**Kick-off: driverless pallet truck for the rental fleet**

A rental firm wants a driverless pallet truck that carries pallets from floor to floor indoors; it never stacks. Units change site every few weeks, work among people who don't know them, and get knocked. We plan 200 a year.

**Load**
- 1400 kg, centred 600 mm from the fork heel.
- Pallets 1200 x 1000 mm, entered from the 1000 mm side. Two openings, each 100 mm high and 250 mm wide, lie 500 mm apart between centres. No boards cross the floor.
- Customers set pallets on stands under the runners, so the feet must rise at least 90 mm, within 4 s.

**Travel**
- At least 1.1 m/s laden, on level concrete with 5 mm steps.
- Turning radius at most 1850 mm, measured over everything that sticks out.
- No tape or reflectors on site.
- Complies with ISO 3691-4. If power fails at full speed it stops within 1.5 m laden, and does not pitch over when empty.

**Size and mass**
- At most 2250 mm high for doorways, and 1050 mm wide.
- At most 600 kg, for the firm's van tail lifts.

**Power**
- 6 h between charges at a mean 600 W.
- The firm owns 48 V charging stations. Their two contacts touch the truck's right side, 48 mm apart, centred 990 mm above the floor.

**Service**
- One fitter with a jack and hand tools changes the drive tyre or the traction motor at the customer's site. Parts that get knocked are replaced singly.

**Cost**
- Build cost at most 30,000 euros, with tools written off over the first 400 trucks.

We weld, machine, fold sheet and paint in house. Around us are foundries, forges, plastics moulders, gear cutters, hardeners, hydraulics dealers and electronics assemblers, as usual in the truck trade.

**Design reasoning**

## What 1400 kg does to the wheels

The drive wheel stands 1200 mm ahead of the load rollers with the forks up, and the load 915 mm behind the drive wheel. So the rollers take 1400 x 915/1200 = 1068 kg of the load and the drive wheel 332 kg. With the truck's own weight (530 kg, estimated) that is about 5.6 kN under each fork, 1 kN on the castors and 6.6 kN on the drive wheel.

## Choices that set the layout

| Question | Taken | Rejected | Why |
|---|---|---|---|
| Carrying the load | Rollers in the fork tips | Cantilevered forks on a mast | With its last wheels 65 mm ahead of the heel, a 450 mm body needs at least 1400 x 665/450 = 2070 kg of counterweight; the limit is 600 kg in all |
| Steering | One driven wheel, steered ±100° | Two wheels at different speeds | Rollers this small cannot swivel in a fork, so the truck must turn about their line; a differential axle would drag them sideways |
| Moving the tip rollers | Pull rods | Push rods | A 24 mm rod 823 mm long buckles near 50 kN, only 1.6 times its load |
| Traction motor | Lying over the wheel | Upright | Its 130 mm flange does not pass the steering bearing's 90 mm bore, and it would need bevel gears |
| Hood | Vacuum-formed ABS | Injection moulded | A mould over a metre high costs six figures, hundreds of euros a truck over 400; a forming tool costs a small part of that |

## Forks for a 100 mm opening

Each fork is a 5 mm channel, 180 x 60 mm and 1150 mm long, with two 8 mm stiffeners inside. Lowered, its top is at 88 mm, which leaves 12 mm in the opening and 35 mm each side. Raised, it is at 208 mm, so the feet hang 108 mm up.

Two 80 x 70 rollers share a rocking bogie under each fork. Each carries about 287 kg of its rated 630. The bogie spreads a step over two rollers.

## One cylinder, two pull rods

A single cylinder lifts the whole fork frame. Cranks and upper links, all 130 mm long, form a parallelogram that keeps it level, and a 50 mm torsion tube makes both forks rise together. Each crank pulls a rod that swings its roller arm down.

- **Pressure:** load and fork frame (about 125 kg) weigh 15 kN. On a 50 mm bore (1963 mm²) that is 76 bar, and up to 95 at the pump with losses. The relief valve opens at 105, and the cylinder is rated for 180.
- **Speed:** 4.7 l/min gives 40 mm/s, so 120 mm takes 3 s.
- **Rod pull:** it is worst at pick-up, when the arm lies flat: 5.3 kN x 169/29 = 31 kN. At the root of the coarser thread, M24 x 3 (324 mm²), that is 96 MPa in C45. It comes and goes with each pallet: ±44 MPa on the stress area, about an M24 thread's fatigue limit, so the rods need a thicker thread or a life in lifts worked out. The eyes are solid and tapped, so the rod has no weld.
- **Levelling:** a sleeve with 2 and 3 mm pitch threads moves the rod ends 1 mm a turn.

## A drive unit that is serviced from the front

A 5 N m, 3000 rpm motor drives through 119/17 and 72/18, which is 28:1. On the 230 mm tyre that gives 1.29 m/s.

- **Torque:** a laden start at 0.6 m/s² needs 1930 x 0.6 = 1160 N, plus about 380 N of rolling drag. That is 1540 x 0.115 = 177 N m. The drive gives 125 continuously and 300 at peak; cruising takes 44.
- **Grip:** 1540/6600 needs a friction of 0.23, and a little more as the start shifts weight to the rollers.
- **Bearings:** the 6205 beside the gears takes 84.5/145 of the wheel's 6.6 kN, which is 3.8 kN, or about 4.7 with the gear forces of a laden start. (14/4.7)³ is 26 million turns, or 19,000 km.
- **Steering:** at a friction of 1, twisting the 75 mm tyre on the spot takes about 6600 N x 19 mm = 125 N m. The servo gives 240 through 35 x 123/20. The gearbox then sees 125/6.15 = 20 N m of its 50. The servo's peak would give it 78, so the steering drive's current is limited to 60% of that peak, which gives 47. In a sideways skid at a friction of 0.75, 0.43 m below it, the crossed roller bearing also sees 2.1 kN m. With the wheel load that is about 36 kN of its 76.8 kN static.

Steered to 90°, the motor draws out through a notch in the skirt. For the tyre, the outer bearing plate slides off two dowels with its bearing, and the five wheel screws face the hatch. The wheel then comes off its hub forwards and leaves under the jacked truck.

## Grip and stopping

Rigid castors could lift the drive wheel in a dip. Ours ride on springs of 34 N/mm, two to a castor, pressed with only 480 N. Shims under each carrier follow tyre wear.

The brake has two stages. The first, 6 N m x 28/0.115, gives 1460 N at the floor. Laden, that is 0.76 m/s² and 1.1 m. Empty it is about 0.25 g, since part of the torque stops the rotor and gears, and the rollers would lift near 0.31 g (estimated). The full 16 N m would exceed that, so it comes 0.7 s later, when the empty truck already stands.

## Finding its way among strangers

A 3D lidar looks out from a tower about 1970 mm up, above most goods and people, and needs no marks on site. Two safety scanners in the front corners sweep 165 mm above the floor, low enough to see the standard's 200 mm test piece. A contact edge runs along the base's front and sides. Blue lamps on the head light the floor beside and ahead of the truck.

The head is aluminium to keep mass low down. The 48 V, 100 Ah battery lies above the drive bay, so it adds no length.

## Pieces and processes at 200 a year

The cost aim rules out press tools. Only the hood and the gear case get tools of their own.

| Pieces | Material | Process | What it asks of the shape |
|---|---|---|---|
| Skirt, shelves, walls, trays | S235, mostly 5 to 8 mm | Laser, brake, weld | Flat plates, few bends |
| Forks, webs, cheeks | S355 | Laser, brake, weld | Pivots reamed in line after welding |
| Head; display housing | 5052; DC01 | Laser, brake, TIG | Clinch nuts where no hand reaches |
| Hood | ABS, 5 mm sheet | Vacuum forming | 3° draft, wide radii |
| Gear case | A356 | Sand casting, milling | 2° draft, one machined joint face |
| Drive unit's side plates | S355, 25 mm | Laser, mill | Bearing seats bored in one set-up |
| Traction gears | 16MnCr5 | Turn, hob, harden, grind | Run-out for the hob |
| Turntable | C45 | Turn, hob | Teeth and bearing seat in one piece |
| Pins, axle | 42CrMo4 | Turn, harden, grind | Plain diameters where it is ground |
| Charging contacts | Brass | Mill | Ramps at both ends |

Motors, gearbox, bearings, wheels, castors, hydraulics, battery, drives, controllers and sensors are bought.

## Leads that cross moving joints

Motor, brake and encoder cables rise through the steering bearing's bore and stand free in an arch of 580 mm or more. 100° over 0.58 m is 172° a metre, for robot cable rated at 180. Fork cables hang in a loop behind the wall. The lift hose lies in an S of 70 mm radius and may go down to 50.

## Assembly and repair

1. Weld, ream and coat chassis and fork frame.
2. Pin the linkage into the forks, set the cylinder in the chassis, then pin forks and cylinder in place.
3. Fit scanners and castors, and lift the bench-built drive unit in from below.
4. Fit hydraulics, panels and battery, then deck, tower and head.
5. Close with bumper, service cover and hood.

Hood, bumper rail and service cover each come off by their own screws. The fork tips get knocked too, but are welded into one frame with both forks; to be replaced singly they must be bolted on.

## Check against the brief

| Target | Verdict |
|---|---|
| 1400 kg at 600 mm | Lifting force, rollers and, away from steps, the drive suffice by calculation; the pull rods' threads stay open, fork and weld strength to be tested |
| Pallet openings | Met: 12 mm above, 35 mm each side |
| Feet 90 mm up in 4 s | Met: 108 mm in 3 s |
| 1.1 m/s | Met: 1.29 m/s |
| 5 mm steps | Drive unit clears 23 mm, lowered linkage about 12; but starting with the rollers against a step takes 5.6 x 0.55 = 3.1 kN, and the drive peaks at 300/0.115 = 2.6, so it needs more torque or a programmed run-up; shocks to be tested |
| Turning radius 1850 mm | Met: about 1565 forks up, 1650 forks down, over the head |
| No marks on site | Lidar chosen for it; to be tested |
| 1.5 m stop, no pitching | 1.1 m plus the brake's reaction; empty, only about 0.06 g is in hand before the rollers lift, which a brake 24% over its 6 N m uses up, so its upper limit must be fixed with the maker; to be tested |
| ISO 3691-4 | Missed while the last 1.2 m into a pallet or over stands are unwatched; the rest to be tested |
| 2250 x 1050 mm | Met: 2010 x 930, over the head's side lamps |
| 600 kg | 530 estimated; to be weighed |
| 6 h at 600 W | Met when new: 80% of 4.8 kWh gives 6.4 h; below 94% of its capacity it falls short, so a deeper discharge must be cleared with its maker or a larger battery chosen |
| Charging stations | Place met: contacts 48 mm apart at 990 mm; whether the stations suit LiFePO4, and contacts one above the other, must be asked of the firm |
| Site repair | Access provided, to be tried; missed for the welded fork tips |
| 30,000 euros | Not costed, so the parts list must be priced before release; folded sheet, the formed hood and the single cylinder serve it |

Forks-first travel is held to 0.3 m/s, which can still crush a foot or pin someone to a wall. So a safety scanner behind a window in each rear corner watches this path, and stops the truck before it touches anyone. It sweeps 86 mm above the floor, 22 mm under a raised pallet's feet. At the pallet's end, 1.34 m away, that allows 0.9° of tilt, so the beam must be levelled with shims between scanner and bracket, which the model leaves out. What the rollers hide from one scanner the other sees, from the pallet's end to 550 mm past it; with 0.5 s to react, a stop takes 0.3 x 0.5 + 0.3²/2.8 = 0.18 m. Each reports through the front scanner on its side.

Lowered forks reach up to 88 mm and block this view, so they go down only at a pallet. Stands close to 90 mm high reach into the beam too, and would stop a truck that brings a pallet over them. How the last 1.2 m into a pallet or over stands are to be watched must still be worked out; the model has nothing for that.

Weak spots:
- Without entry rollers, pallets with boards across the floor stay excluded.
- The soft castors let the empty truck lean slightly in fast turns, up to 2.7° on their 12 mm of travel. This stays open: stability and the scanners' beams must be worked out at that lean, and the springs stiffened if it is too much.

design.py (build123d, millimetres) builds the pieces and their assembly, and ends with product, the parts list, where each made piece names the folder of its shop programs. Its other words: bodies: what moves as one, the first standing still; joins: how the copies of a body hold; joints: a tree, each at 0 in the pose drawn; stops: copies that meet at the end of a range; loops: pins that close a linkage; couples: gears, screws, belts and cables; rolls: how it runs on the floor; springs: their two ends; cables: drawn only; order: each copy with the way it comes from, and how far; show: about six seconds of the product at work; along: threaded on before the wire is fixed; carries: the load of its use; yearly: how many are made in a year; spec: the ratings, loads, sizes and flows of such a product; drives: what moves each axis; tools: tool points with their payload; unit: two parts of one bought reducer or screw; tolerances: datums, sizes and fits that matter, by piece. Part 1 of 6:

FILE: design.py
"""Driverless low-lift pallet truck, 1400 kg: x to the right, y from the hood toward the fork tips, z up."""

import functools
import math

from build123d import *


SUB = Mode.SUBTRACT
SIDES = (-1, 1)
WAYS = {"+X": (1, 0, 0), "-X": (-1, 0, 0), "+Y": (0, 1, 0), "-Y": (0, -1, 0), "+Z": (0, 0, 1), "-Z": (0, 0, -1)}
CLEAR = {3: 3.4, 4: 4.5, 5: 5.5, 6: 6.6, 8: 9, 10: 11, 12: 13.5}  # ISO 273 clearance holes
PITCH = {3: 0.5, 4: 0.7, 5: 0.8, 6: 1, 8: 1.25, 10: 1.5, 12: 1.75}
CORE = {3: 2.5, 4: 3.3, 5: 4.2, 6: 5, 8: 6.8, 10: 8.5, 12: 10.2}  # tap drills
COUNTERSINK, CASTOR_SINK = 11.4, 18.2  # for ISO 10642 M5 and M8
PANEL_HOLE = 22.3  # IEC 60947-5-1 buttons and lamps
CLINCH = {4: 5.4, 5: 6.4}  # holes for self-clinching nuts
SEAT = 0.01  # ball bearings: k5 shafts and H7 housings are so much over size, g6 shafts as much under, N7 housings twice as much
SLIP = 0.04  # running fits, off the shaft
DOWEL_PLAY, DOWEL_ZONE = 0.03, 0.035  # a dowel is tight in one piece and slips into the other, whose reamer is so much over size; position tolerance of both holes
EDGE_BREAK = 0.3  # on their cut edges, where a hand meets them


def sin(a):
    return math.sin(math.radians(a))


def cos(a):
    return math.cos(math.radians(a))


def tan(a):
    return math.tan(math.radians(a))


def polar(r, a, centre=(0, 0)):
    return centre[0] + r * cos(a), centre[1] + r * sin(a)


def grid(xs, ys):
    return [(x, y) for x in xs for y in ys]


def both(x):
    return -x, x


def by_scanner(s, across, out):
    """A point in plan, from the axis of the scanner on that side, which faces out of its corner."""
    return polar(out, s * SCANNER_TURN - 90, polar(across, s * SCANNER_TURN, (s * SCANNER_AT[0], SCANNER_AT[1])))


# ---------------------------------------------------------------- sizes: chassis
BODY_HALF, BACK_Y, BACK_T, BACK_TOP = 400, 420, 5, 1430
SIDE_T, SIDE_Y, EAR_Y, LIFTING_EYE = 6, 140, 345, (383, 1398)
INNER_HALF, WALL_Y = BODY_HALF - SIDE_T, BACK_Y - BACK_T
SKIRT_HALF, SKIRT_Y, SKIRT_R, SKIRT_T, SKIRT_LOW = 420, -5, 110, 6, 40
SHELF_Z, SHELF_T, SWING_R = 255, 8, 185
SHELF_TOP = SHELF_Z + SHELF_T
SCAN_FROM, SCAN_TO, SCAN_LOW, SCAN_HIGH = 200, 190, 150, 232  # windows round the front corners
SLIT_FROM, SLIT_TO, SLIT_HIGH = 175, 385, 180  # slits carry each window on, so that the beam sweeps the front and the flank
SCANNER_AT, SCANNER_TURN, SCANNER_Z = (352, 63), 45, 219  # they hang upside down and scan 165 above the floor, under the 200 test piece of ISO 3691-4
SCANNER_SCREWS, SCANNER_STUDS, SCANNER_LEAD, SCANNER_PLATE_T = grid(both(25), both(22)), [(50, 15), (50, -25), (-50, -5)], (0, -20), 5
TRAY_T, TRAY_HOLE = 2, 80
REAR_SCANNER, REAR_WINDOW = (370, 374, 140), (326, 404, 60, 106)  # they hang upside down too, and scan 86 above the floor, under a raised pallet's feet at 108
REAR_SCREWS = grid(both(20), (25,))
REAR_BOLTS = [(s * REAR_SCANNER[0] + x, REAR_SCANNER[2] + z) for s in SIDES for x, z in REAR_SCREWS]
SHELF_WAYS, WAY_D = [by_scanner(s, *SCANNER_LEAD) for s in SIDES] + [(-130, 40)] + [(s * REAR_SCANNER[0], REAR_SCANNER[1] + SCANNER_LEAD[1]) for s in SIDES], 24
SHELF_STUDS = [by_scanner(s, *at) for s in SIDES for at in SCANNER_STUDS]
SERVICE_SCREWS, SERVICE_T = grid(both(150), (132, 222)), 3
HATCH, MOTOR_WAY = (125, 124, 212), (70, 238)  # half width, bottom and top; steered to 90 degrees, the motor draws out through the notch above the hatch
SHIELD_T, SHIELD_X, SHIELD_BEHIND, SHIELD_KNEES, SHIELD_END = 2, 169, 44, (-88, 35), 400  # keeps a hand in the window off the wheels
RAIL_T, RAIL_TOP, RAIL_SCREW_Z, RAIL_FRONT, RAIL_SIDE = 3, 114, 51, both(140), (200, 385)
EDGE_LOW, EDGE_T, EDGE_LEAD = 60, 20, (SHELF_WAYS[2][0], 88)
WEB_T, WEB_Y, WEB_LOW = 8, 285, 50
TUBE_WAY, GUARD_T, GUARD_Y, GUARD_LOW = (390, 170), 3, 385, 62  # front and top of the room in which the torsion tube swings, and the guard ahead of it
DRIVE_Z, DRIVE_T, DRIVE_FRONT, DRIVE_HALF, WING_T = 445, 20, 55, 242, 20
KEY_WAY = 26  # the castors' shoulder screws and their key pass here
REAMER_WAY = 28  # the line reamer's bar passes through skirt and sides to the lift's pivots
DRIVE_TOP = DRIVE_Z + DRIVE_T
BATTERY_Z, BATTERY_Y, BATTERY_TRAY_T = 804, 195, 6
BATTERY_SIZE, BATTERY_SCREWS = (560, 220, 270), grid(both(300), both(80))
TOP_T, TOP_Y = 8, 225
FORK_WAYS = [(-96, 585), (-126, 585)]  # cable glands in the back wall
POST_AT, POST_T, POST_W, CLIP_REACH = (-170, 155, 585), 6, 36, {14: 14, 10: 13}  # the drive cables' P-clips on the chassis; from their cable to their screw
LIFT_SLOT, LINK_SLOT, CRANK_SLOT = (36, 765, 1020), (267, 440), 215  # half width, bottom and top; each leaves 25 for a finger
SIDE_LAMP = (368, 1105)
CHARGE_AT, CHARGE_PITCH, CHARGE_T, CHARGE_SCREWS = (286, 990), 48, 12, grid(both(26), both(51))
ISOLATOR_AT, PENDANT_SOCKET, PENDANT_AT, HOLDER_SCREWS = (230, 900), (300, 1010), (215, 1085), grid((0,), (54, 78))

# ---------------------------------------------------------------- sizes: hood and deck
HOOD_T, HOOD_HALF, HOOD_BACK, HOOD_LOW = 3.5, 397, 138, 265  # formed from 5 mm sheet
CROWN_R, CORNER_R, EDGE_R = 1600, 65, 14
DRAFT = 3  # the hood's sides taper to leave the tool
CREASE_Z, BROW_LEAN, CREASE_R = 1195, 22, 110
RECESS_DEPTH, RECESS_LOW, RECESS_HALF, RECESS_FLARE, RECESS_R, RECESS_BLEND, RECESS_EDGE = 12, 470, 198, 2.5, 70, 14, 14
HOOD_SCREW_Y, HOOD_SCREW_ZS, HOOD_HOLE, TAB_T = 120, (360, 720, 1130), 11, 5  # a steel sleeve in each wide hole takes the screw's pull off the plastic
DECK_SLOPE, DECK_Y, DECK_Z, DECK_T, DECK_LIP = 20, 220, 1364, 2, 22
DECK_TOP = DECK_Z + DECK_T
DECK_SCREWS = grid((*both(215), *both(372)), (395,)) + grid(both(260), (243,))
STOP_AT, STRIP_Y, STRIP_HALF, STRIP_W, STRIP_R = (335, 275), 66, 335, 20, 1400

# ---------------------------------------------------------------- sizes: tower and head
TOWER_HALF, TOWER_Y, COLUMN_Y, COLUMN_BACK, COLUMN_T, HOUSING_T = 160, 140, 232, 325, 3, 2
FOOT_T, FLANGE_T = 8, 8
FLANGE_HALF = TOWER_HALF - 1  # the coated display housing slides over the head's flange
FOOT_TOP = DECK_Z + FOOT_T
FOOT_SCREWS, FOOT_DOWELS, TOWER_WAY = grid(both(128), (250, 298)), grid(both(92), (274,)), (60, 245, 305)
HOUSING_SCREW_Y, HOUSING_SCREW_ZS = 245, (1410, 1570, 1730)
DISPLAY_Z, DISPLAY_SCREWS, DISPLAY_CUT = 1568, grid(both(106), both(70)), (192, 138)
CONSOLE_HALF, CONSOLE_TOP, CONSOLE_Y, CONSOLE_LEAN, BUTTON_DOWN, BUTTON_XS = 142, 1436, 112, 8, 34, (-120, -60, 0, 60, 120)
HEAD_Z, HEAD_H, HEAD_Y, HEAD_W, HEAD_HALF, HEAD_T, HEAD_LIP = 1775, 75, 225, 190, 432, 3, 24
HEAD_FRONT, HEAD_TOP, NOSE_Y = HEAD_Y - HEAD_W / 2, HEAD_Z + HEAD_H, -150
LID_TOP, LIP_LINE = HEAD_TOP + HEAD_T, HEAD_W / 2 - 16
HEAD_SCREWS = grid(both(125), (180, 280))
LID_SCREWS = grid((*both(140), *both(400)), (HEAD_Y - LIP_LINE, HEAD_Y + LIP_LINE)) + grid(both(LIP_LINE), (-125, 90))
MARKER_X, END_HOLE = 405, 55
LINE_LAMPS, NOSE_LAMP_Y, LAMP_DROP, LAMP_L = (405, 215), -128, 75, 130
CAMERAS, NOSE_CAMERA_Y, CAMERA_DROP, CAMERA_L = (235, 175), 0, 62, 64
BRACKET_T, LAMP_PITCH, CAMERA_PITCH = 3, 80, 32
ANTENNAS = grid(both(265), (182, 268))
HEAD_JUNCTION = (-180, 242)
LIDAR_Y, PEDESTAL_H, PEDESTAL_T, PEDESTAL_SCREWS = 200, 72, 3, grid(both(46), both(82))
LIDAR_PLATE_T, LIDAR_SHIM = 6, 1
LEVEL_SCREWS, LIDAR_SCREWS = grid(both(62), both(24)), grid(both(28), both(28))

# ---------------------------------------------------------------- sizes: lift linkage
FORK_X, FORK_W, FORK_H, FORK_L, FORK_T, FORK_R = 250, 180, 60, 1150, 5, 10
FORK_TOP, STROKE, HEEL_Y, HEEL_T, HEEL_TOP = 208, 120, 515, 6, 1010  # 88 when lowered, for pallets on runners with an opening of 100
HEEL_FACE, FORK_LOW = HEEL_Y - HEEL_T, FORK_TOP - FORK_H
TIP_L, TIP_R, TIP_STRAIGHT, TIP_RIB, TIP_SENSOR = 130, 60, 25, 45, (1628, FORK_TOP - 29)  # the stiffeners run TIP_RIB into the tip
TIP_END = HEEL_Y + FORK_L
TIP_Y = TIP_END - TIP_L
RIB_T, RIB_IN, RIB_Y = 8, 64, 446  # stiffeners: thickness, half gap, front edge
RIB_OUT = RIB_IN + RIB_T
LINK, LINK_RISE, CRANK_ARM, CRANK_ANGLE = 130, 265, 34.1, 126
ARM_L, ARM_ARM, ARM_ANGLE = 170, 34, 54  # the rod has 32 of lever with the forks raised and 29 with them lowered; they stay level within 1
CHEEK_T, CHEEK_IN, CHEEK_R, PIVOT_R, TIE_D = 15, 47, 19, 21, 30
CHEEK_OUT, LINK_TIE, ARM_TIE = CHEEK_IN + CHEEK_T, (LINK / 2, 0), (54, -3)
TORSION_D, TORSION_AT, TORSION_LOBE, TORSION_HALF = 50, (68, 0), 33, FORK_X + CHEEK_OUT - 5
PIN_D, BUSH_D, BUSH_WALL, BUSH_L = 20, 23, 1.5, 15
ROLLER_D, ROLLER_W, BOGIE_Y, BOGIE_HALF = 80, 70, 1400, 53
BOGIE_IN, BOGIE_T, BOGIE_END, BOGIE_BUSH, AXLE_LOCK = 37, 8, 16, 10, 4
BOGIE_OUT = BOGIE_IN + BOGIE_T
BOGIE_STOP_D, BOGIE_STOP_L, BOGIE_STOP_R, BOGIE_STOP_TURN = 8, 24, 31, 122  # a dowel in each arm cheek, over the bogie plate's top edge
ROD_D, ROD_PITCH, STUB_PITCH, ROD_L, ROD_THREAD = 24, 2, 3, 368, 60
EYE_L, EYE_R, EYE_REACH, EYE_TAP = 90, 16, 50, 28
TIE_WALL, PIN_WAY, PIN_WAY_DROP = 5, 32, 3
SLEEVE_L, SLEEVE_FLATS, SLEEVE_THREAD, SLEEVE_STEP, SLEEVE_GRIP = 100, 36, 40, 47, 29
LUG_T, LUG_IN, RAM_PIN = 12, 16, 25
HEEL_CAMERA, HEEL_SENSOR, JUNCTION_AT = (0, 330), (0, FORK_TOP - 30), (100, 560)  # the sensor faces the pallet's middle block
HEEL_CAMERA_SCREWS, JUNCTION_SIZE = grid(both(36), (0,)), (104, 56, 36, (5, 2))
CROSS_RIB_T, LIFT_CHEEK_ZS = 10, (750, 990)


def reach(start, z, way, long=LINK):
    """The other end of a link that starts there and ends at height z."""
    return start[0] + way * math.sqrt(long**2 - (z - start[1]) ** 2), z


def heading(a, b):
    return math.degrees(math.atan2(b[1] - a[1], b[0] - a[0]))


CRANK_FORK = (HEEL_Y - 45, FORK_TOP - 56)  # pivots as (y, z), forks raised
CRANK_BASE = reach(CRANK_FORK, 80, -1)
LINK_FORK, LINK_BASE = ((y, z + LINK_RISE) for y, z in (CRANK_FORK, CRANK_BASE))
BOGIE_AT = (BOGIE_Y, ROLLER_D / 2)
ARM_PIVOT = reach(BOGIE_AT, FORK_TOP - 27, -1, ARM_L)
CRANK_TURN, ARM_TURN = heading(CRANK_BASE, CRANK_FORK), heading(ARM_PIVOT, BOGIE_AT)
CRANK_ROD, ARM_ROD = polar(CRANK_ARM, CRANK_TURN + 180 - CRANK_ANGLE, CRANK_FORK), polar(ARM_ARM, ARM_TURN - ARM_ANGLE, ARM_PIVOT)
ROD_TURN, ROD_SPAN = heading(CRANK_ROD, ARM_ROD), math.dist(CRANK_ROD, ARM_ROD)
BOGIE_ROCK = math.degrees(math.asin((PIVOT_R - BOGIE_END) / BOGIE_HALF) + math.acos((PIVOT_R + BOGIE_STOP_D / 2) / BOGIE_STOP_R))
BOGIE_RANGE = [round(ARM_TURN + BOGIE_STOP_TURN - 90 + rock, 1) for rock in both(BOGIE_ROCK - 0.1)]  # 17 degrees beyond level, forks down or up
RAM_BASE, RAM_TOP = (366, 500), (360, 945)
RAM_TURN, RAM_OPEN = heading(RAM_BASE, RAM_TOP), math.dist(RAM_BASE, RAM_TOP)
WINDOW = (*both(BOGIE_OUT + 3), *(ARM_PIVOT[0] + ARM_L + y for y in both(BOGIE_HALF + 32)))  # over the bogie of a lowered fork
LIMIT_X, LIMIT_GAP, LIMIT_Z = 70, 2, LIFT_CHEEK_ZS[0] - CROSS_RIB_T / 2  # the lift switches face the lower cross rib's long edge, so side sway leaves their gap as it is
LIMITS = [(reach(CRANK_BASE, CRANK_FORK[1] - drop, 1)[0] - CRANK_FORK[0] + RIB_Y - LIMIT_GAP, LIMIT_Z - drop) for drop in (STROKE, 0)]

# ---------------------------------------------------------------- sizes: drive unit, about the steering axis
STEER_Y, STEER_RANGE = 200, 100
TYRE_D, TYRE_W, CORE_D, WHEEL_BORE, WHEEL_WEB = 230, 75, 190, 45, 12
WHEEL_SCREWS = [polar(40, 72 * k) for k in range(5)]
FINAL_M, FINAL_Z, LAY_Z = 2, 72, 18
FIRST_M, FIRST_Z, MOTOR_Z = 1.5, 119, 17
RING_M, RING_Z, STEER_Z, STEER_BOX = 2.5, 123, 20, 35
AXLE_H = TYRE_D / 2
LAY_H = AXLE_H + FINAL_M * (FINAL_Z + LAY_Z) / 2
MOTOR_H = LAY_H + FIRST_M * (FIRST_Z + MOTOR_Z) / 2
PINION_X = RING_M * (RING_Z + STEER_Z) / 2
PLATE_IN, PLATE_T, PLATE_TOP, GASKET_T, GASKET_SQUEEZE = 43, 25, 395, 0.6, 0.1
PLATE_OUT, PLATE_FAR = PLATE_IN + PLATE_T, PLATE_IN + 2 * PLATE_T
HANGER_HALF, HANGER_LOW, LAP_TOP = 100, 244, 342  # the bearing plate laps the hanger's legs; its screws stand above the shelf
LAP_SCREWS, LAP_PINS = grid(both(84), (276, 330)), grid(both(84), (303,))
CAP_SEAT = (84, 1)  # milled to size from the lap face, so that the plate's rolled thickness does not place the axle
CAP_X = CAP_SEAT[1] - PLATE_FAR
PLATE_SCREWS, PLATE_DOWELS = (*both(35), *both(56)), both(72)
CASE_X = PLATE_OUT + GASKET_T - GASKET_SQUEEZE
CASE_ROOM = ((AXLE_H, 79), (LAY_H, 96), (MOTOR_H, 26))  # height and radius of the three circles that the gears need
CASE_WALL, CASE_LAND, CASE_FLANGE, CASE_SEAT, CASE_DEEP, CASE_DRAFT = 6, 20, 11, 9, 56, 2
CASE_LOW, PLATE_LOW = 26, 23  # both are flat underneath, and the steel plate meets an obstacle first
CASE_RIBS, CASE_RIB_T, CASE_RIB_H, CASE_RIB_R = (0, 45, 135, 180, 225, 315), 7, 6, 85
CASE_SCREWS = [(0, MOTOR_H + 39)] + [(s * y, z) for s in SIDES for y, z in ((50, 38), (90, 98), (109, 202), (76, 283))]
CASE_THROUGH = [p for p in CASE_SCREWS if p[1] in (98, 283)]  # these four also hold the plate on the mill
CASE_DOWELS = [(s * 100, 150) for s in SIDES]
PLUG_HS = (58, 130, 278)  # drain, level and breather: the oil stands at 124, and the first gear dips 10
MOTOR_D, MOTOR_L, MOTOR_PILOT, MOTOR_SHAFT, MOTOR_FLANGE = 120, 135, 110, 19, 12
MOTOR_SCREWS = [polar(72.5, a) for a in (45, 135, 225, 315)]  # 130 frame: bolt circle 145
MOTOR_ROOM, BOX_ROOM = 67, (24, 73)  # from the motor's axis: its flange and its terminal box draw out through both plates
BRAKE_L, BRAKE_FLANGE, BRAKE_SCREWS, ENCODER_SCREWS = 48, 9, [polar(56, a) for a in (0, 120, 240)], [polar(33, a) for a in (90, 270)]
CAP_SCREWS, CAP_HOLE, CAP_T = [polar(34, a) for a in (45, 135, 225, 315)], 32, 4  # the axle's screw and washer pass the hole
HUB_BORE, HUB_ENDS, HUB_FLANGE, JOURNAL, SEAL_D, LAY_D = 28, (-55, 22.5), 104, 25, 30, 20
SHRINK_FIT, AXLE_TAP = 0.03, (12, 26)  # the first gear's fit carries 280 N m without its key; the brake gives 112
SPLINE_M, SPLINE_Z, SPLINE_BORE, SPLINE_X, RELIEF_D, LAND_X = 0.8, 29, 22, 84, 21.1, 74.5  # the relief lets the hob run out
SPLINE_D = round(SPLINE_M * (SPLINE_Z + 2), 1)
FINAL_X, FINAL_W, FIRST_X, FIRST_W, LAY_END = 70, 25, 103, 16, 135
CROSS_PIN_X, LOCK_D = 73, 5
AXLE_SEAT, LAY_SEAT, LAY_RELIEF, PILOT_SEAT, SEAL_SEAT = (52 + SEAT, 15), (47 + SEAT, 14), (38, 15), (MOTOR_PILOT, 4), 47  # diameter and depth: 6205, 6204, motor, lip seal
SLEEVE_HOLE, AXLE_HOLE, SEAL_DEEP = 40, 46, 7.5
ANVIL_WAY = 40  # behind the layshaft, for the anvil that backs it while gear and bearing go on; a sealing cap shuts it
LAY_FLOAT, AXLE_FLOAT = 0.3, 1.5  # one bearing of each shaft is free to slide in its housing
FINAL_HOLES, FIRST_HOLES = ((d, [polar(r, 360 * (k + 0.5) / n) for k in range(n)]) for d, r, n in ((22, 42, 5), (25, 52, 6)))
TABLE_T, TABLE_RECESS, TEETH_W, TABLE_BORE = 32, 12, 20, 70
MAST_T, MAST_HALF, MAST_Y, MAST_CLIP, MAST_XS, MAST_SCREWS = 5, 31, 5, 86, (8, -11), grid(both(15), (52,))  # its clips stand above the steering bearing's screws
SLEW_OD, SLEW_D, SLEW_B, SLEW_PITCH, SLEW_ROLLER, SPIGOT_T, SPIGOT_SEAT = 210, 90, 25, 147.5, 10, 6, (140, 1)
SLEW_N, SLEW_PCI, SLEW_TH, SLEW_PCO, SLEW_HOLE, SLEW_HEAD, SLEW_SINK = 12, 112, 8, 187, 9, 14, 8.6
SLEW_Z = PLATE_TOP + TABLE_T - TABLE_RECESS
SLEW_OUTER, SLEW_INNER = ([polar(d / 2, 360 * k / SLEW_N) for k in range(SLEW_N)] for d in (SLEW_PCO, SLEW_PCI))
END_R, END_PIN = 130, 12
END_PINS = [polar(END_R, 180 + s * (STEER_RANGE + 2 * math.degrees(math.asin(END_PIN / 2 / END_R)) + 0.1)) for s in SIDES]
GEARBOX_PILOT, GEARBOX_L, GEARBOX_SCREWS = 60, 112, [polar(53, a) for a in (45, 135, 225, 315)]
SERVO_L, SERVO_SCREWS, PINION_Z = 125, [polar(35, a) for a in (45, 135, 225, 315)], 404

# ---------------------------------------------------------------- sizes: castors and electrics
CASTOR_AT, CASTOR_TURN, CASTOR_H, CASTOR_SCREWS = (255, 99), 45, 125, grid(both(40), both(30))  # ahead of the drive wheel however they swivel
SHIMS, SHIM_T = 3, 2  # one comes out for each 2 that the drive tyre wears
CARRIER_T, GUIDE_X, GUIDE_PIN, GUIDE_BUSH, GUIDE_D, SHOULDER_L = 10, 68, 16, 18, 28, 140
CASTOR_BUMP, CASTOR_DROOP, BUFFER_H = 12, 5, 12  # from a level floor
SHOULDER_HOLE = 12.5  # the shoulder screws find their guides before their nuts clamp them
CARRIER_LOW = CASTOR_H + SHIMS * SHIM_T
CARRIER_TOP, GUIDES = CARRIER_LOW + CARRIER_T, [polar(x, s * CASTOR_TURN, (s * CASTOR_AT[0], CASTOR_AT[1])) for s in SIDES for x in both(GUIDE_X)]
GUIDE_LOW, GUIDE_TOP, GUIDE_SEAT = CARRIER_TOP + BUFFER_H + CASTOR_BUMP, CARRIER_TOP + SHOULDER_L - CASTOR_DROOP, 20
SPRING_D, SPRING_WIRE, SPRING_L = 42, 6, SHELF_Z - CARRIER_TOP
PUMP_AT, PUMP_Z, PUMP_T, PUMP_FEET = (-295, 235), 595, 6, grid(both(32), (96,))
PUMP_SCREWS = grid(both(25), (PUMP_Z + 30,))
PUMP_PORT, GAUGE_PORT, G14, G14_PITCH = (72, 20, 30), (-32, -50, 30), 13.2, 1.337  # both G 1/4
POWER_Y, POWER_T, POWER_HALF, POWER_TOP, POWER_WING, POWER_FEET = 112, 5, 250, 770, (345, 555), grid((-190, -80, 80, 190), (80,))
CONTROL_Y, CONTROL_T, CONTROL_SPACER, CONTROL_SCREWS = 395, 6, 14, grid(both(355), (1115, 1325))
POWER_UNITS = {  # middle (x, z), width, height, depth, columns and rows of plugs or number of studs
    "Traction drive": ((-140, 705), 170, 120, 60, (7, 2)), "Steering drive": ((25, 715), 130, 100, 45, (5, 2)), "Converter": ((165, 715), 120, 100, 42, (3, 1)),
    "Main fuse": ((-180, 520), 130, 44, 58, 3), "Main contactor": ((-65, 520), 84, 56, 58, 2), "Branch fuses": ((45, 520), 110, 44, 58, 3),
    "Pump contactor": ((155, 520), 84, 56, 58, 2), "Return bar": ((275, 520), 130, 44, 58, 5),
}
CONTROL_UNITS = {
    "Navigation computer": ((-245, 1260), 190, 140, 62, (7, 1)), "Ethernet switch": ((-108, 1260), 64, 140, 80, (2, 4)), "Vehicle controller": ((-5, 1260), 122, 140, 45, (3, 2)),
    "Safety controller": ((108, 1260), 84, 140, 85, (3, 5)), "Fuse block": ((250, 1178), 130, 44, 45, (6, 1)),
}
BOARD_AT, BOARD_SIZE, BOARD_T, BOARD_HOLES, STANDOFF_L = (250, 1270), (160, 100), 1.6, grid(both(75), both(45)) + grid((0,), both(30)), 10
BOARD_PLUGS = dict(zip(("supply", "head", "forks", "pump", "valve", "left lamp", "right lamp", "can", "top", "bottom", "stop", "buttons", "pendant", "strip"), [(x, z) for z in (-42, 42) for x in range(-60, 61, 20)]))


# ---------------------------------------------------------------- sketching and feature helpers
def outline(*corners):
    """A face through corners (x, y), or (x, y, radius) where they are rounded."""
    points, runs = [Vector(*c[:2]) for c in corners], []
    for k, (p, c) in enumerate(zip(points, corners)):
        if len(c) < 3 or not c[2]:
            runs.append((p, None, p))
            continue
        u, v = (points[k - 1] - p).normalized(), (points[(k + 1) % len(points)] - p).normalized()
        half = math.acos(u.dot(v)) / 2
        runs.append((p + u * (c[2] / math.tan(half)), p + (u + v).normalized() * (c[2] / math.sin(half) - c[2]), p + v * (c[2] / math.tan(half))))
    edges = []
    for (a, mid, b), after in zip(runs, runs[1:] + runs[:1]):
        if mid is not None:
            edges.append(Edge.make_three_point_arc(a, mid, b))
        if (after[0] - b).length > 1e-6:
            edges.append(Edge.make_line(b, after[0]))
    face = Face(Wire(edges))
    return face if face.normal_at().Z > 0 else -face


def mirrored(*half):
    """The outline of which these corners are the right half."""
    return outline(*half, *[(-c[0], *c[1:]) for c in reversed(half) if c[0]])


def oblong(x0, x1, y0, y1, r=0):
    return outline((x0, y0, r), (x1, y0, r), (x1, y1, r), (x0, y1, r))


def bent(t, r, *line):
    """Section of a sheet bent at inside radius r: line is one face, and the metal lies to its left."""
    points = [Vector(*p) for p in line]
    ways = [(b - a).normalized() for a, b in zip(points, points[1:])]
    near, far = [], []
    for p, u, v in zip(points, ways[:1] + ways, ways + ways[-1:]):
        turn, left = u.cross(v).Z, Vector(0, 0, 1).cross(u + v) / (1 + u.dot(v))
        radii = (0, 0) if abs(turn) < 1e-9 else (r + t, r) if turn > 0 else (r, r + t)
        near.append((p.X, p.Y, radii[0]))
        far.append((p.X + left.X * t, p.Y + left.Y * t, radii[1]))
    return outline(*near, *reversed(far))


def lever(*circles):
    """The outline stretched round circles (x, y, radius), which are given anticlockwise."""
    normals = [heading(a, b) - math.degrees(math.acos((a[2] - b[2]) / math.dist(a[:2], b[:2]))) for a, b in zip(circles, circles[1:] + circles[:1])]
    edges = []
    for c, after, enter, leave in zip(circles, circles[1:] + circles[:1], normals[-1:] + normals, normals):
        edges.append(Edge.make_three_point_arc(*(polar(c[2], a, c) for a in (enter, enter + (leave - enter) % 360 / 2, leave))))
        edges.append(Edge.make_line(polar(c[2], leave, c), polar(after[2], leave, after)))
    return Face(Wire(edges))


def half_tooth(m, z, r):
    """Half the angle that a full 20 degree involute tooth takes at radius r."""
    base = m * z / 2 * cos(20)
    roll = lambda r: math.degrees(math.tan(math.acos(base / r)) - math.acos(base / r))
    return 90 / z + roll(m * z / 2) - roll(max(r, base))


def teeth(m, z):
    """Outline of an involute gear with a tooth on +x and 0.06 modules of backlash."""
    pitch, base = m * z / 2, m * z / 2 * cos(20)
    tip, root = pitch + m, pitch - 1.25 * m
    half = lambda r: half_tooth(m, z, r) - math.degrees(0.03 * m / pitch)
    flank, edges = (max(root, base), pitch - 0.1 * m, tip), []
    for a in (360 * k / z for k in range(z)):
        for s in SIDES:
            edges.append(Edge.make_three_point_arc(*(polar(r, a + s * half(r)) for r in flank)))
            if root < base:
                edges.append(Edge.make_line(*(polar(r, a + s * half(r)) for r in (root, base))))
        edges.append(Edge.make_three_point_arc(*(polar(tip, a + s * half(tip)) for s in (-1, 0, 1))))
        edges.append(Edge.make_three_point_arc(*(polar(root, a + 180 / z + s * (180 / z - half(root))) for s in (-1, 0, 1))))
    face = Face(Wire(edges))
    return face if face.normal_at().Z > 0 else -face


def holes(d, *at):
    """Round holes in the open sketch."""
    with Locations(*at):
        Circle(d / 2, mode=SUB)


def along(way, *point, x=None):
    """The place at that point whose z runs that way."""
    z = Vector(WAYS[way]) if isinstance(way, str) else Vector(way).normalized()
    across = Vector(WAYS[x]) if x else Vector(0, 1, 0) if abs(z.X) > 0.7 else Vector(1, 0, 0)
    return Location(Plane(point or (0, 0, 0), across - z * across.dot(z), z))


def pegs(d, length, way, *at, mode=Mode.ADD):
    """Round bosses on the open part, from each point that way."""
    with Locations(*[along(way, *p) for p in at]):
        Cylinder(d / 2, length, align=(Align.CENTER, Align.CENTER, Align.MIN), mode=mode)


def drill(d, depth, way, *at):
    pegs(d, depth, way, *at, mode=SUB)


def tap(d, depth, way, *at):
    """Blind tapped holes: the core hole goes three pitches deeper."""
    drill(d, depth, way, *at)
    drill(CORE[d], depth + 3 * PITCH[d], way, *at)


def block(x0, x1, y0, y1, z0, z1, r=0, mode=Mode.ADD):
    extrude(Plane.XY.offset(z0) * oblong(x0, x1, y0, y1, r), z1 - z0, dir=(0, 0, 1), mode=mode)


def hex_prism(flats, z0, z1, mode=Mode.ADD):
    extrude(Plane.XY.offset(z0) * outline(*[polar(flats / 2 / cos(30), a) for a in range(0, 360, 60)]), z1 - z0, dir=(0, 0, 1), mode=mode)


def spin(*profile, mode=Mode.ADD):
    """Revolves corners (diameter, z) about z; a third number chamfers that corner."""
    points, corners = [Vector(p[0] / 2, p[1]) for p in profile], []
    for k, (p, given) in enumerate(zip(points, profile)):
        ends = [p + (q - p).normalized() * given[2] for q in (points[k - 1], points[(k + 1) % len(points)])] if len(given) > 2 else [p]
        corners += [(q.X, q.Y) for q in ends]
    revolve(Plane.XZ * outline(*corners), Axis.Z, mode=mode)


def key_seat(width, depth, d, z0, z1):
    """DIN 6885 seat in a shaft of diameter d, on +x."""
    extrude(Plane.YZ.offset(d / 2 - depth) * oblong(-width / 2, width / 2, z0, z1, width / 2), depth + 1, dir=(1, 0, 0), mode=SUB)


def keyway(width, to, z0, z1):
    """DIN 6885 keyway in a hub, on +x."""
    block(0, to, -width / 2, width / 2, z0, z1, mode=SUB)


def break_edges(plate, t):
    """Breaks the cut edges on both faces of the open plate, t thick, as the deburring brush leaves them. Holes for screws, pins and plugs stay square."""
    sides = {}
    for face in plate.faces():
        for edge in face.edges():
            sides.setdefault(edge, []).append(face.normal_at(edge @ 0.5))
    square = [edge for edge, normals in sides.items() if abs(normals[0].dot(normals[-1])) < 0.1]
    chamfer([edge for edge in square if (edge.radius > REAMER_WAY / 2 + 1 if edge.is_closed else abs(edge.length - t) > 0.01)], EDGE_BREAK)


def slope_z(y):
    """Height of the deck's underside."""
    return DECK_Z - max(DECK_Y - y, 0) * tan(DECK_SLOPE)


def unit_screws(w, h):
    """Fixing holes of a bought box, about its middle: four, or two if it is low."""
    return grid(both(w / 2 - 8), both(h / 2 - 8) if h > 60 else (0,))


def unit_holes(units):
    return [(x + u, z + v) for (x, z), w, h, *_ in units.values() for u, v in unit_screws(w, h)]


def shifted(points, by):
    return [(x + by[0], y + by[1]) for x, y in points]


def skirt_line(out):
    """Plan of the skirt's outside, moved out by so much."""
    return (-SKIRT_HALF - out, BACK_Y), (-SKIRT_HALF - out, SKIRT_Y - out), (SKIRT_HALF + out, SKIRT_Y - out), (SKIRT_HALF + out, BACK_Y)


# ---------------------------------------------------------------- chassis
def make_skirt(brushed=True):
    with BuildPart() as skirt:
        extrude(Plane.XY.offset(SKIRT_LOW) * bent(SKIRT_T, SKIRT_R - SKIRT_T, *skirt_line(0)), SHELF_Z - SKIRT_LOW)
        front = Plane.XZ.offset(-SKIRT_Y)
        extrude(front * oblong(*both(HATCH[0]), *HATCH[1:], 10), -SKIRT_T, mode=SUB)  # level with the drive wheel's screws
        extrude(front * oblong(*both(MOTOR_WAY[0]), MOTOR_WAY[1], SHELF_TOP + 10, 6), -SKIRT_T, mode=SUB)
        for s in SIDES:  # scanner windows
            extrude(front * oblong(s * SCAN_FROM, s * (SKIRT_HALF + 30), SCAN_LOW, SCAN_HIGH, 12), -SKIRT_R, mode=SUB)
            extrude(Plane.YZ.offset(s * SKIRT_HALF) * oblong(SKIRT_R - 40, SCAN_TO, SCAN_LOW, SCAN_HIGH, 12), -s * 30, mode=SUB)
            extrude(front * oblong(s * SLIT_FROM, s * (SCAN_FROM + 30), SCAN_LOW, SLIT_HIGH, 6), -SKIRT_T, mode=SUB)
            extrude(Plane.YZ.offset(s * SKIRT_HALF) * oblong(SCAN_TO - 30, SLIT_TO, SCAN_LOW, SLIT_HIGH, 6), -s * SKIRT_T, mode=SUB)
            drill(5, SKIRT_T, (-s, 0, 0), *[(s * SKIRT_HALF, y, RAIL_SCREW_Z) for y in RAIL_SIDE])
            drill(REAMER_WAY, SKIRT_T, (-s, 0, 0), (s * SKIRT_HALF, *CRANK_BASE))  # the bumper rail covers it
        drill(5, SKIRT_T, "+Y", *[(x, SKIRT_Y, RAIL_SCREW_Z) for x in RAIL_FRONT])
        drill(6, SKIRT_T, "+Y", *[(x, SKIRT_Y, z) for x, z in SERVICE_SCREWS])
        drill(14, SKIRT_T, "+Y", (EDGE_LEAD[0], SKIRT_Y, EDGE_LEAD[1]))
        if brushed:
            break_edges(skirt, SKIRT_T)
    return skirt.part


def shelf(k, brushed):
    """The motor's way parts it into a left (k = 0) and a right half."""
    s, bay = SIDES[k], FORK_X + RIB_OUT + 0.2
    corners = (MOTOR_WAY[0], SKIRT_Y), (SKIRT_HALF, SKIRT_Y, SKIRT_R), (SKIRT_HALF, WALL_Y), (bay, WALL_Y), (bay, WEB_Y), (MOTOR_WAY[0], WEB_Y)
    with BuildPart() as half:
        with BuildSketch():
            add(outline(*[(s * x, *rest) for x, *rest in corners]))
            holes(2 * SWING_R, (0, STEER_Y))
            holes(GUIDE_D + 0.4, *GUIDES)
            holes(WAY_D, *SHELF_WAYS)
            holes(8, *SHELF_STUDS)
        extrude(amount=SHELF_T)
        if brushed:
            break_edges(half, SHELF_T)
    return half.part


def make_left_shelf(brushed=True):
    return shelf(0, brushed)


def make_right_shelf(brushed=True):
    return shelf(1, brushed)


def web_plate(brushed, *back):
    with BuildPart() as web:
        with BuildSketch():
            add(outline((WEB_Y, WEB_LOW, 25), *back, (WALL_Y, DRIVE_Z), (WEB_Y, DRIVE_Z)))
            holes(PIN_D, CRANK_BASE, LINK_BASE)
        extrude(amount=WEB_T)
        if brushed:
            break_edges(web, WEB_T)
    return web.part


def make_pivot_web(brushed=True):
    return web_plate(brushed, (WALL_Y, WEB_LOW))


def make_inner_web(brushed=True):
    y, z = TUBE_WAY
    return web_plate(brushed, (y, WEB_LOW, 12), (y, z, 20), (WALL_Y, z))


def make_wheel_guard(brushed=True):
    """Ties the inner webs together, and shuts the drive wheel off from the forks' side."""
    with BuildPart() as guard:
        block(*both(FORK_X - RIB_OUT), GUARD_LOW, TUBE_WAY[1], 0, GUARD_T)
        if brushed:
            break_edges(guard, GUARD_T)
    return guard.part


def side_plate(brushed, tapped, *openings):
    with BuildPart() as side:
        with BuildSketch():
            add(outline((SIDE_Y, SHELF_TOP), (BACK_Y, SHELF_TOP), (BACK_Y, BACK_TOP, 6), (EAR_Y, BACK_TOP, 20), (EAR_Y, DECK_TOP, 6), (DECK_Y, DECK_TOP, 10), (SIDE_Y, slope_z(SIDE_Y) + DECK_T, 3)))
            holes(32, LIFTING_EYE)
            holes(REAMER_WAY, LINK_BASE, RAM_BASE)
            holes(CLEAR[12], SIDE_LAMP)
            holes(5, *tapped)
            for d, at in openings:
                holes(d, at)
        extrude(amount=SIDE_T)
        if brushed:
            break_edges(side, SIDE_T)
    return side.part


def make_charge_side(brushed=True):
    return side_plate(brushed, shifted(CHARGE_SCREWS, CHARGE_AT), *[(34, at) for at in shifted(CHARGE_CONTACTS, CHARGE_AT)])


def make_switch_side(brushed=True):
    return side_plate(brushed, shifted(HOLDER_SCREWS, PENDANT_AT), (PANEL_HOLE, ISOLATOR_AT), (CLEAR[12], PENDANT_SOCKET))


def make_back_wall(brushed=True):
    base, near, far = SKIRT_HALF - SKIRT_T, FORK_X - RIB_IN, FORK_X + RIB_IN
    with BuildPart() as wall:
        with BuildSketch():
            add(mirrored((near, TUBE_WAY[1]), (near, CRANK_SLOT, 6), (far, CRANK_SLOT, 6), (far, SKIRT_LOW), (base, SKIRT_LOW), (base, SHELF_TOP), (INNER_HALF, SHELF_TOP), (INNER_HALF, BACK_TOP)))
            add(oblong(*both(LIFT_SLOT[0]), *LIFT_SLOT[1:], 8), mode=SUB)
            for s in SIDES:
                add(oblong(s * near, s * far, *LINK_SLOT, 6), mode=SUB)  # for the upper links
                add(oblong(s * REAR_WINDOW[0], s * REAR_WINDOW[1], *REAR_WINDOW[2:], 6), mode=SUB)  # for the rear scanners
            with Locations(*[(s * 290, z + 22 * k) for s in SIDES for z in (560, 1160) for k in range(6)]):  # vents
                SlotOverall(110, 8, mode=SUB)
            holes(16, *FORK_WAYS)  # M16 x 1.5
            holes(12, *[(LIMIT_X, z) for _, z in LIMITS])  # M12 x 1
            holes(5, *CONTROL_SCREWS)
            holes(CLEAR[5], *REAR_BOLTS)
        extrude(amount=BACK_T)
        if brushed:
            break_edges(wall, BACK_T)
    return wall.part


def key_way(x, y):
    """A notch in a plate's front edge, over a castor's guide."""
    return oblong(x - KEY_WAY / 2, x + KEY_WAY / 2, y - 2 * KEY_WAY, y + KEY_WAY / 2, KEY_WAY / 2)


def drive_plate_blank():
    """About the steering axis; narrow enough for the mill's table."""
    with BuildPart() as plate:
        with BuildSketch():
            add(mirrored((DRIVE_HALF, DRIVE_FRONT - STEER_Y, 15), (DRIVE_HALF, WALL_Y - STEER_Y)))
            for s in SIDES:
                add(oblong(s * 75, s * 150, 110, 185, 15), mode=SUB)
            add([Pos(0, -STEER_Y) * key_way(*at) for at in GUIDES[1:3]], mode=SUB)
            holes(SLEW_D, (0, 0))
            holes(CLEAR[8], *SLEW_INNER)
            holes(GEARBOX_PILOT, (PINION_X, 0))
            holes(6, *shifted(GEARBOX_SCREWS, (PINION_X, 0)), *shifted(POWER_FEET, (0, -STEER_Y)))
            holes(END_PIN, *END_PINS)
            holes(12, (-END_R, 0))  # M12 x 1, for the zero switch
        extrude(amount=DRIVE_T)
    return plate.part


def make_drive_plate():
    with BuildPart() as plate:
        add(drive_plate_blank())
        drill(*SPIGOT_SEAT, "+Z", (0, 0, 0))  # milled flat for the steering bearing
    return plate.part


def make_wing_plate():
    """The left one, between drive plate and side; turned over, it is the right."""
    with BuildPart() as wing:
        with BuildSketch():
            add(oblong(-INNER_HALF, -DRIVE_HALF, SIDE_Y, WALL_Y))
            holes(8, *shifted(PUMP_FEET, PUMP_AT))
            add(key_way(*GUIDES[0]), mode=SUB)
        extrude(amount=WING_T)
    return wing.part


def make_cylinder_lug():
    """About its pin."""
    low = DRIVE_TOP - RAM_BASE[1]
    with BuildPart() as lug:
        with BuildSketch():
            add(mirrored((28, low), (28, 28, 28)))
            holes(RAM_PIN, (0, 0))
        extrude(amount=LUG_T)
    return lug.part


def make_battery_tray():
    """About the middle of the battery's underside."""
    half = BATTERY_SIZE[1] / 2 + 18
    with BuildPart() as tray:
        extrude(Plane.YZ * bent(BATTERY_TRAY_T, 8, (half - BATTERY_TRAY_T, 38), (half - BATTERY_TRAY_T, 0), (-half, 0)), INNER_HALF, both=True)
        for s in SIDES:  # the front corners clear the hood
            block(s * 335, s * BODY_HALF, -half - 1, SIDE_Y - BATTERY_Y, -31, 1, mode=SUB)
        drill(6, BATTERY_TRAY_T, "-Z", *[(x, y, 0) for x, y in BATTERY_SCREWS])
    return tray.part


def make_top_plate():
    with BuildPart() as plate:
        with BuildSketch():
            add(oblong(-INNER_HALF, INNER_HALF, TOP_Y, WALL_Y))
            add(oblong(*both(TOWER_WAY[0]), *TOWER_WAY[1:], 15), mode=SUB)
            holes(62, *grid(both(STOP_AT[0]), STOP_AT[1:]))
            holes(8, *FOOT_SCREWS, *FOOT_DOWELS)
            holes(5, *DECK_SCREWS)
        extrude(amount=TOP_T)
    return plate.part


def make_scanner_tray():
    """The right one; turned over, it is the left."""
    x, y, ledge = SKIRT_HALF - SKIRT_T, SKIRT_Y + SKIRT_T, SHIELD_T + 1
    knees = [(*by_scanner(1, across, -SHIELD_BEHIND - ledge), 6) for across in reversed(SHIELD_KNEES)]
    with BuildPart() as tray:
        with BuildSketch():
            add(outline((SHIELD_X - ledge, y), (x, y, SKIRT_R - SKIRT_T), (x, SHIELD_END + ledge), (x - ledge, SHIELD_END + ledge), *knees, (SHIELD_X - ledge, y + ledge)))
            holes(TRAY_HOLE, SCANNER_AT)  # for the cap of the optics
        extrude(amount=TRAY_T)
    return tray.part


def make_scanner_shield():
    """Stands on the right tray; turned over, on the left. It leaves the scanner 238 degrees."""
    knees = [by_scanner(1, across, -SHIELD_BEHIND) for across in SHIELD_KNEES]
    with BuildPart() as shield:
        extrude(bent(SHIELD_T, 2, (SHIELD_X, SKIRT_Y + SKIRT_T), *knees, (SKIRT_HALF - SKIRT_T - 0.2, SHIELD_END)), SHELF_Z - SCAN_LOW)
    return shield.part


def make_scanner_plate():
    """The scanner hangs on its top face, and nuts on three studs level the beam."""
    with BuildPart() as plate:
        with BuildSketch():
            add(oblong(-60, 60, -36, 30, 10))
            holes(CLEAR[8], *SCANNER_STUDS)
            holes(16, SCANNER_LEAD)
        extrude(amount=SCANNER_PLATE_T)
        with Locations(*[along("-Z", x, y, 0) for x, y in SCANNER_SCREWS]):
            CounterSinkHole(CLEAR[5] / 2, COUNTERSINK / 2, counter_sink_angle=90)
    return plate.part


def make_rear_bracket():
    """About the axis of the rear scanner, which hangs under it; its upright flange is screwed to the back wall."""
    t, back = SCANNER_PLATE_T, WALL_Y - REAR_SCANNER[1]
    with BuildPart() as bracket:
        extrude(Plane.YZ * bent(t, t, (-36, 0), (back, 0), (back, 40)), 36, both=True)
        drill(16, t, "+Z", (*SCANNER_LEAD, 0))
        drill(5, t, "-Y", *[(x, back, z) for x, z in REAR_SCREWS])
        with Locations(*[(x, y, t) for x, y in SCANNER_SCREWS]):
            CounterSinkHole(CLEAR[5] / 2, COUNTERSINK / 2, counter_sink_angle=90)
    return bracket.part


TAB_FRONT, TAB_BACK = 14, 33  # from the hood's screw


def make_hood_tab():
    with BuildPart() as tab:
        with BuildSketch():
            add(outline((-TAB_FRONT, -20, 6), (TAB_BACK, -20), (TAB_BACK, 20), (-TAB_FRONT, 20, 6)))
            holes(5, (0, 0))
        extrude(amount=TAB_T)
    return tab.part


def make_clip_post():
    """About the clipped cables; it stands on the drive plate."""
    with BuildPart() as post:
        with BuildSketch():
            add(mirrored((POST_W / 2, DRIVE_TOP - POST_AT[2]), (POST_W / 2, 24, 6)))
            holes(5, (0, -CLIP_REACH[14]), (0, CLIP_REACH[10]))
        extrude(amount=POST_T)
    return post.part


def make_castor_guide():
    """Its collar lies on the shelf, at z = 0."""
    low, top = GUIDE_LOW - SHELF_TOP, GUIDE_TOP - SHELF_TOP
    with BuildPart() as guide:
        spin((GUIDE_BUSH, low, 1), (GUIDE_D, low, 1), (GUIDE_D, 0), (36, 0), (36, top, 1), (GUIDE_BUSH, top, 1))
    return guide.part


def make_castor_carrier():
    with BuildPart() as carrier:
        with BuildSketch():
            add(mirrored((47, -42, 12), (GUIDE_X + 24, -16, 10), (GUIDE_X + 24, 16, 10), (47, 42, 12)))
            holes(SHOULDER_HOLE, *grid(both(GUIDE_X), (0,)))
        extrude(amount=CARRIER_T)
        with Locations(*[(x, y, CARRIER_T) for x, y in CASTOR_SCREWS]):
            CounterSinkHole(CLEAR[8] / 2, CASTOR_SINK / 2, counter_sink_angle=90)
    return carrier.part


def make_castor_shim():
    with BuildPart() as shim:
        with BuildSketch():
            RectangleRounded(CASTOR_PL, CASTOR_PW, 10)
            holes(CLEAR[8], *CASTOR_SCREWS)
        extrude(amount=SHIM_T)
    return shim.part


def make_castor_spring():
    """The room that the coil takes, as fitted."""
    with BuildPart() as spring:
        spin((SPRING_D - 2 * SPRING_WIRE, 0), (SPRING_D, 0), (SPRING_D, SPRING_L), (SPRING_D - 2 * SPRING_WIRE, SPRING_L))
    return spring.part

# ---------------------------------------------------------------- covers
@functools.cache
def hood_form(inset, past):
    """The hood as a solid body, made smaller by inset; it runs past the hood's open back and bottom."""
    knee, half = CREASE_Z - inset * tan(BROW_LEAN / 2), HOOD_HALF - inset / cos(DRAFT)
    low, high = HOOD_LOW - past, knee + 250
    top = lambda y: DECK_Z + (y - DECK_Y) * tan(DECK_SLOPE) - inset / cos(DECK_SLOPE)
    with BuildPart() as form:
        revolve(Plane.YZ * outline((inset, low), (inset, knee, CREASE_R - inset), (inset + 250 * tan(BROW_LEAN), high), (CROWN_R, high), (CROWN_R, low)), Axis((0, CROWN_R, 0), (0, 0, 1)))
        extrude(mirrored(*[(half + (y - HOOD_BACK) * tan(DRAFT), y) for y in (-20, 400)]), 1500, mode=Mode.INTERSECT)
        fillet([e for e in form.edges() if abs(e.center().X) > 350 and e.center().Y < 200 and low + 1 < e.center().Z < high - 1], CORNER_R - inset)
        extrude(Plane.YZ * outline((-20, 0), (DECK_Y, 0), (DECK_Y, top(DECK_Y)), (-20, top(-20))), 500, both=True, mode=Mode.INTERSECT)
        fillet([e for e in form.faces().sort_by(Axis.Z)[-1].edges() if e.center().Y < DECK_Y - 1], EDGE_R - inset)
        split(bisect_by=Plane.XZ.offset(-HOOD_BACK - past), keep=Keep.TOP)
    with BuildPart() as recess:  # its walls slope at 45 degrees, and it runs out in the brow
        for y in (-15, 45):
            grow = 15 - y + inset * math.sqrt(2)
            side = lambda z: RECESS_HALF + grow + (z - RECESS_LOW) * tan(RECESS_FLARE)
            with BuildSketch(Plane.XZ.offset(-y)):
                add(mirrored((side(RECESS_LOW - grow), RECESS_LOW - grow, RECESS_R + grow), (side(high), high)))
        loft(ruled=True)
        with Locations((0, CROWN_R, CREASE_Z)):
            Cylinder(CROWN_R - RECESS_DEPTH - inset, 2 * CREASE_Z, rotation=(0, 0, 90), mode=SUB)
        floor = recess.faces().filter_by(GeomType.CYLINDER).sort_by(SortBy.AREA)[-1]
        fillet([e for e in floor.edges() if e.center().Z < high - 1], RECESS_BLEND + inset)
    with BuildPart() as shaped:
        add(form.part)
        add(recess.part, mode=SUB)
        fillet(shaped.edges(Select.NEW), RECESS_EDGE - inset)
    return shaped.part


def hood_screw_at(s, z, depth=0):
    """On the hood's drafted side, z pointing outward."""
    return along((s * cos(DRAFT), -sin(DRAFT), 0), s * (HOOD_HALF + (HOOD_SCREW_Y - HOOD_BACK) * tan(DRAFT)), HOOD_SCREW_Y, z) * Pos(0, 0, -depth)


def on_slope(y):
    return (y - DECK_Y) / cos(DECK_SLOPE)


SLOPE = Plane((0, DECK_Y, DECK_Z), (1, 0, 0), (0, -sin(DECK_SLOPE), cos(DECK_SLOPE)))  # the hood's top
STRIP_LEAD, STRIP_HOLE = SLOPE.location * Pos(0, on_slope(STRIP_Y) + STRIP_W / 2), 10


def make_hood():
    with BuildPart() as hood:
        add(hood_form(0, 0))
        add(hood_form(HOOD_T, 20), mode=SUB)
        with Locations(*[hood_screw_at(s, z) for s in SIDES for z in HOOD_SCREW_ZS]):
            Cylinder(HOOD_HOLE / 2, 3 * HOOD_T, mode=SUB)
        with Locations(STRIP_LEAD):
            Cylinder(STRIP_HOLE / 2, 3 * HOOD_T, mode=SUB)
    return hood.part


def make_deck(brushed=True):
    edge = SIDE_Y + DECK_T
    with BuildPart() as deck:
        extrude(Plane.YZ * bent(DECK_T, 3, (edge, slope_z(edge) - DECK_LIP), (edge, slope_z(edge)), (DECK_Y, DECK_Z), (WALL_Y - 1, DECK_Z)), INNER_HALF - 1, both=True)
        block(*both(TOWER_HALF + 9), TOP_Y + 7, COLUMN_BACK + 9, DECK_Z - 1, DECK_TOP + 1, 6, SUB)  # for the tower's foot
        drill(PANEL_HOLE, DECK_T, "+Z", *[(x, STOP_AT[1], DECK_Z) for x in both(STOP_AT[0])])
        drill(CLEAR[5], DECK_T, "+Z", *[(x, y, DECK_Z) for x, y in DECK_SCREWS])
        if brushed:
            break_edges(deck, DECK_T)
    return deck.part


def make_service_cover(brushed=True):
    x, low = SERVICE_SCREWS[-2]
    with BuildPart() as cover:
        with BuildSketch():
            add(oblong(*both(x + 16), low - 14, SHELF_TOP, 10))
            holes(CLEAR[6], *SERVICE_SCREWS)
        extrude(amount=SERVICE_T)
        if brushed:
            break_edges(cover, SERVICE_T)
    return cover.part


def make_bumper_rail(brushed=True):
    with BuildPart() as rail:
        extrude(Plane.XY.offset(SKIRT_LOW) * bent(RAIL_T, SKIRT_R, *skirt_line(RAIL_T)), RAIL_TOP - SKIRT_LOW)
        drill(CLEAR[6], RAIL_T, "-Y", *[(x, SKIRT_Y, RAIL_SCREW_Z) for x in RAIL_FRONT])
        drill(20, RAIL_T, "-Y", (EDGE_LEAD[0], SKIRT_Y, EDGE_LEAD[1]))
        for s in SIDES:
            drill(CLEAR[6], RAIL_T, (s, 0, 0), *[(s * SKIRT_HALF, y, RAIL_SCREW_Z) for y in RAIL_SIDE])
        if brushed:
            break_edges(rail, RAIL_T)
    return rail.part


PENDANT_SIZE, PENDANT_BACK, HOLDER_T = (76, 150, 36), 6.5, 3
PENDANT_LEAD, HOLDER_LIP = PENDANT_BACK + PENDANT_SIZE[2] / 2, PENDANT_BACK + PENDANT_SIZE[2] + 1.5


def make_pendant_holder():
    """A hook on the left side: z points away from the plate."""
    with BuildPart() as holder:
        extrude(Plane.YZ * bent(HOLDER_T, 3, (90, HOLDER_T), (0, HOLDER_T), (0, HOLDER_LIP), (40, HOLDER_LIP)), 34, both=True)
        drill(CLEAR[5], HOLDER_T, "+Z", *[(x, y, 0) for x, y in HOLDER_SCREWS])
        extrude(Plane.XZ * oblong(-50, 7, PENDANT_LEAD - 7, PENDANT_LEAD + 7, 7), HOLDER_T, mode=SUB)  # the lead slips out sideways
    return holder.part


CHARGE_SIZE, CHARGE_GROOVE, CHARGE_SINK, CHARGE_CONTACTS = (110, 124, 8), (30.2, 4), (16, 5), grid((0,), both(CHARGE_PITCH / 2))
CONTACT_W, CONTACT_H, CONTACT_RAMP, CONTACT_STUD = 30, 12, 20, 50
CONTACT_PROUD = CONTACT_H - CHARGE_GROOVE[1]
CONTACT_SIDE = [(CHARGE_SIZE[0] / 2, 0), (CHARGE_SIZE[0] / 2, CHARGE_GROOVE[1]), (CHARGE_SIZE[0] / 2 - CONTACT_PROUD / tan(CONTACT_RAMP), CONTACT_H)]
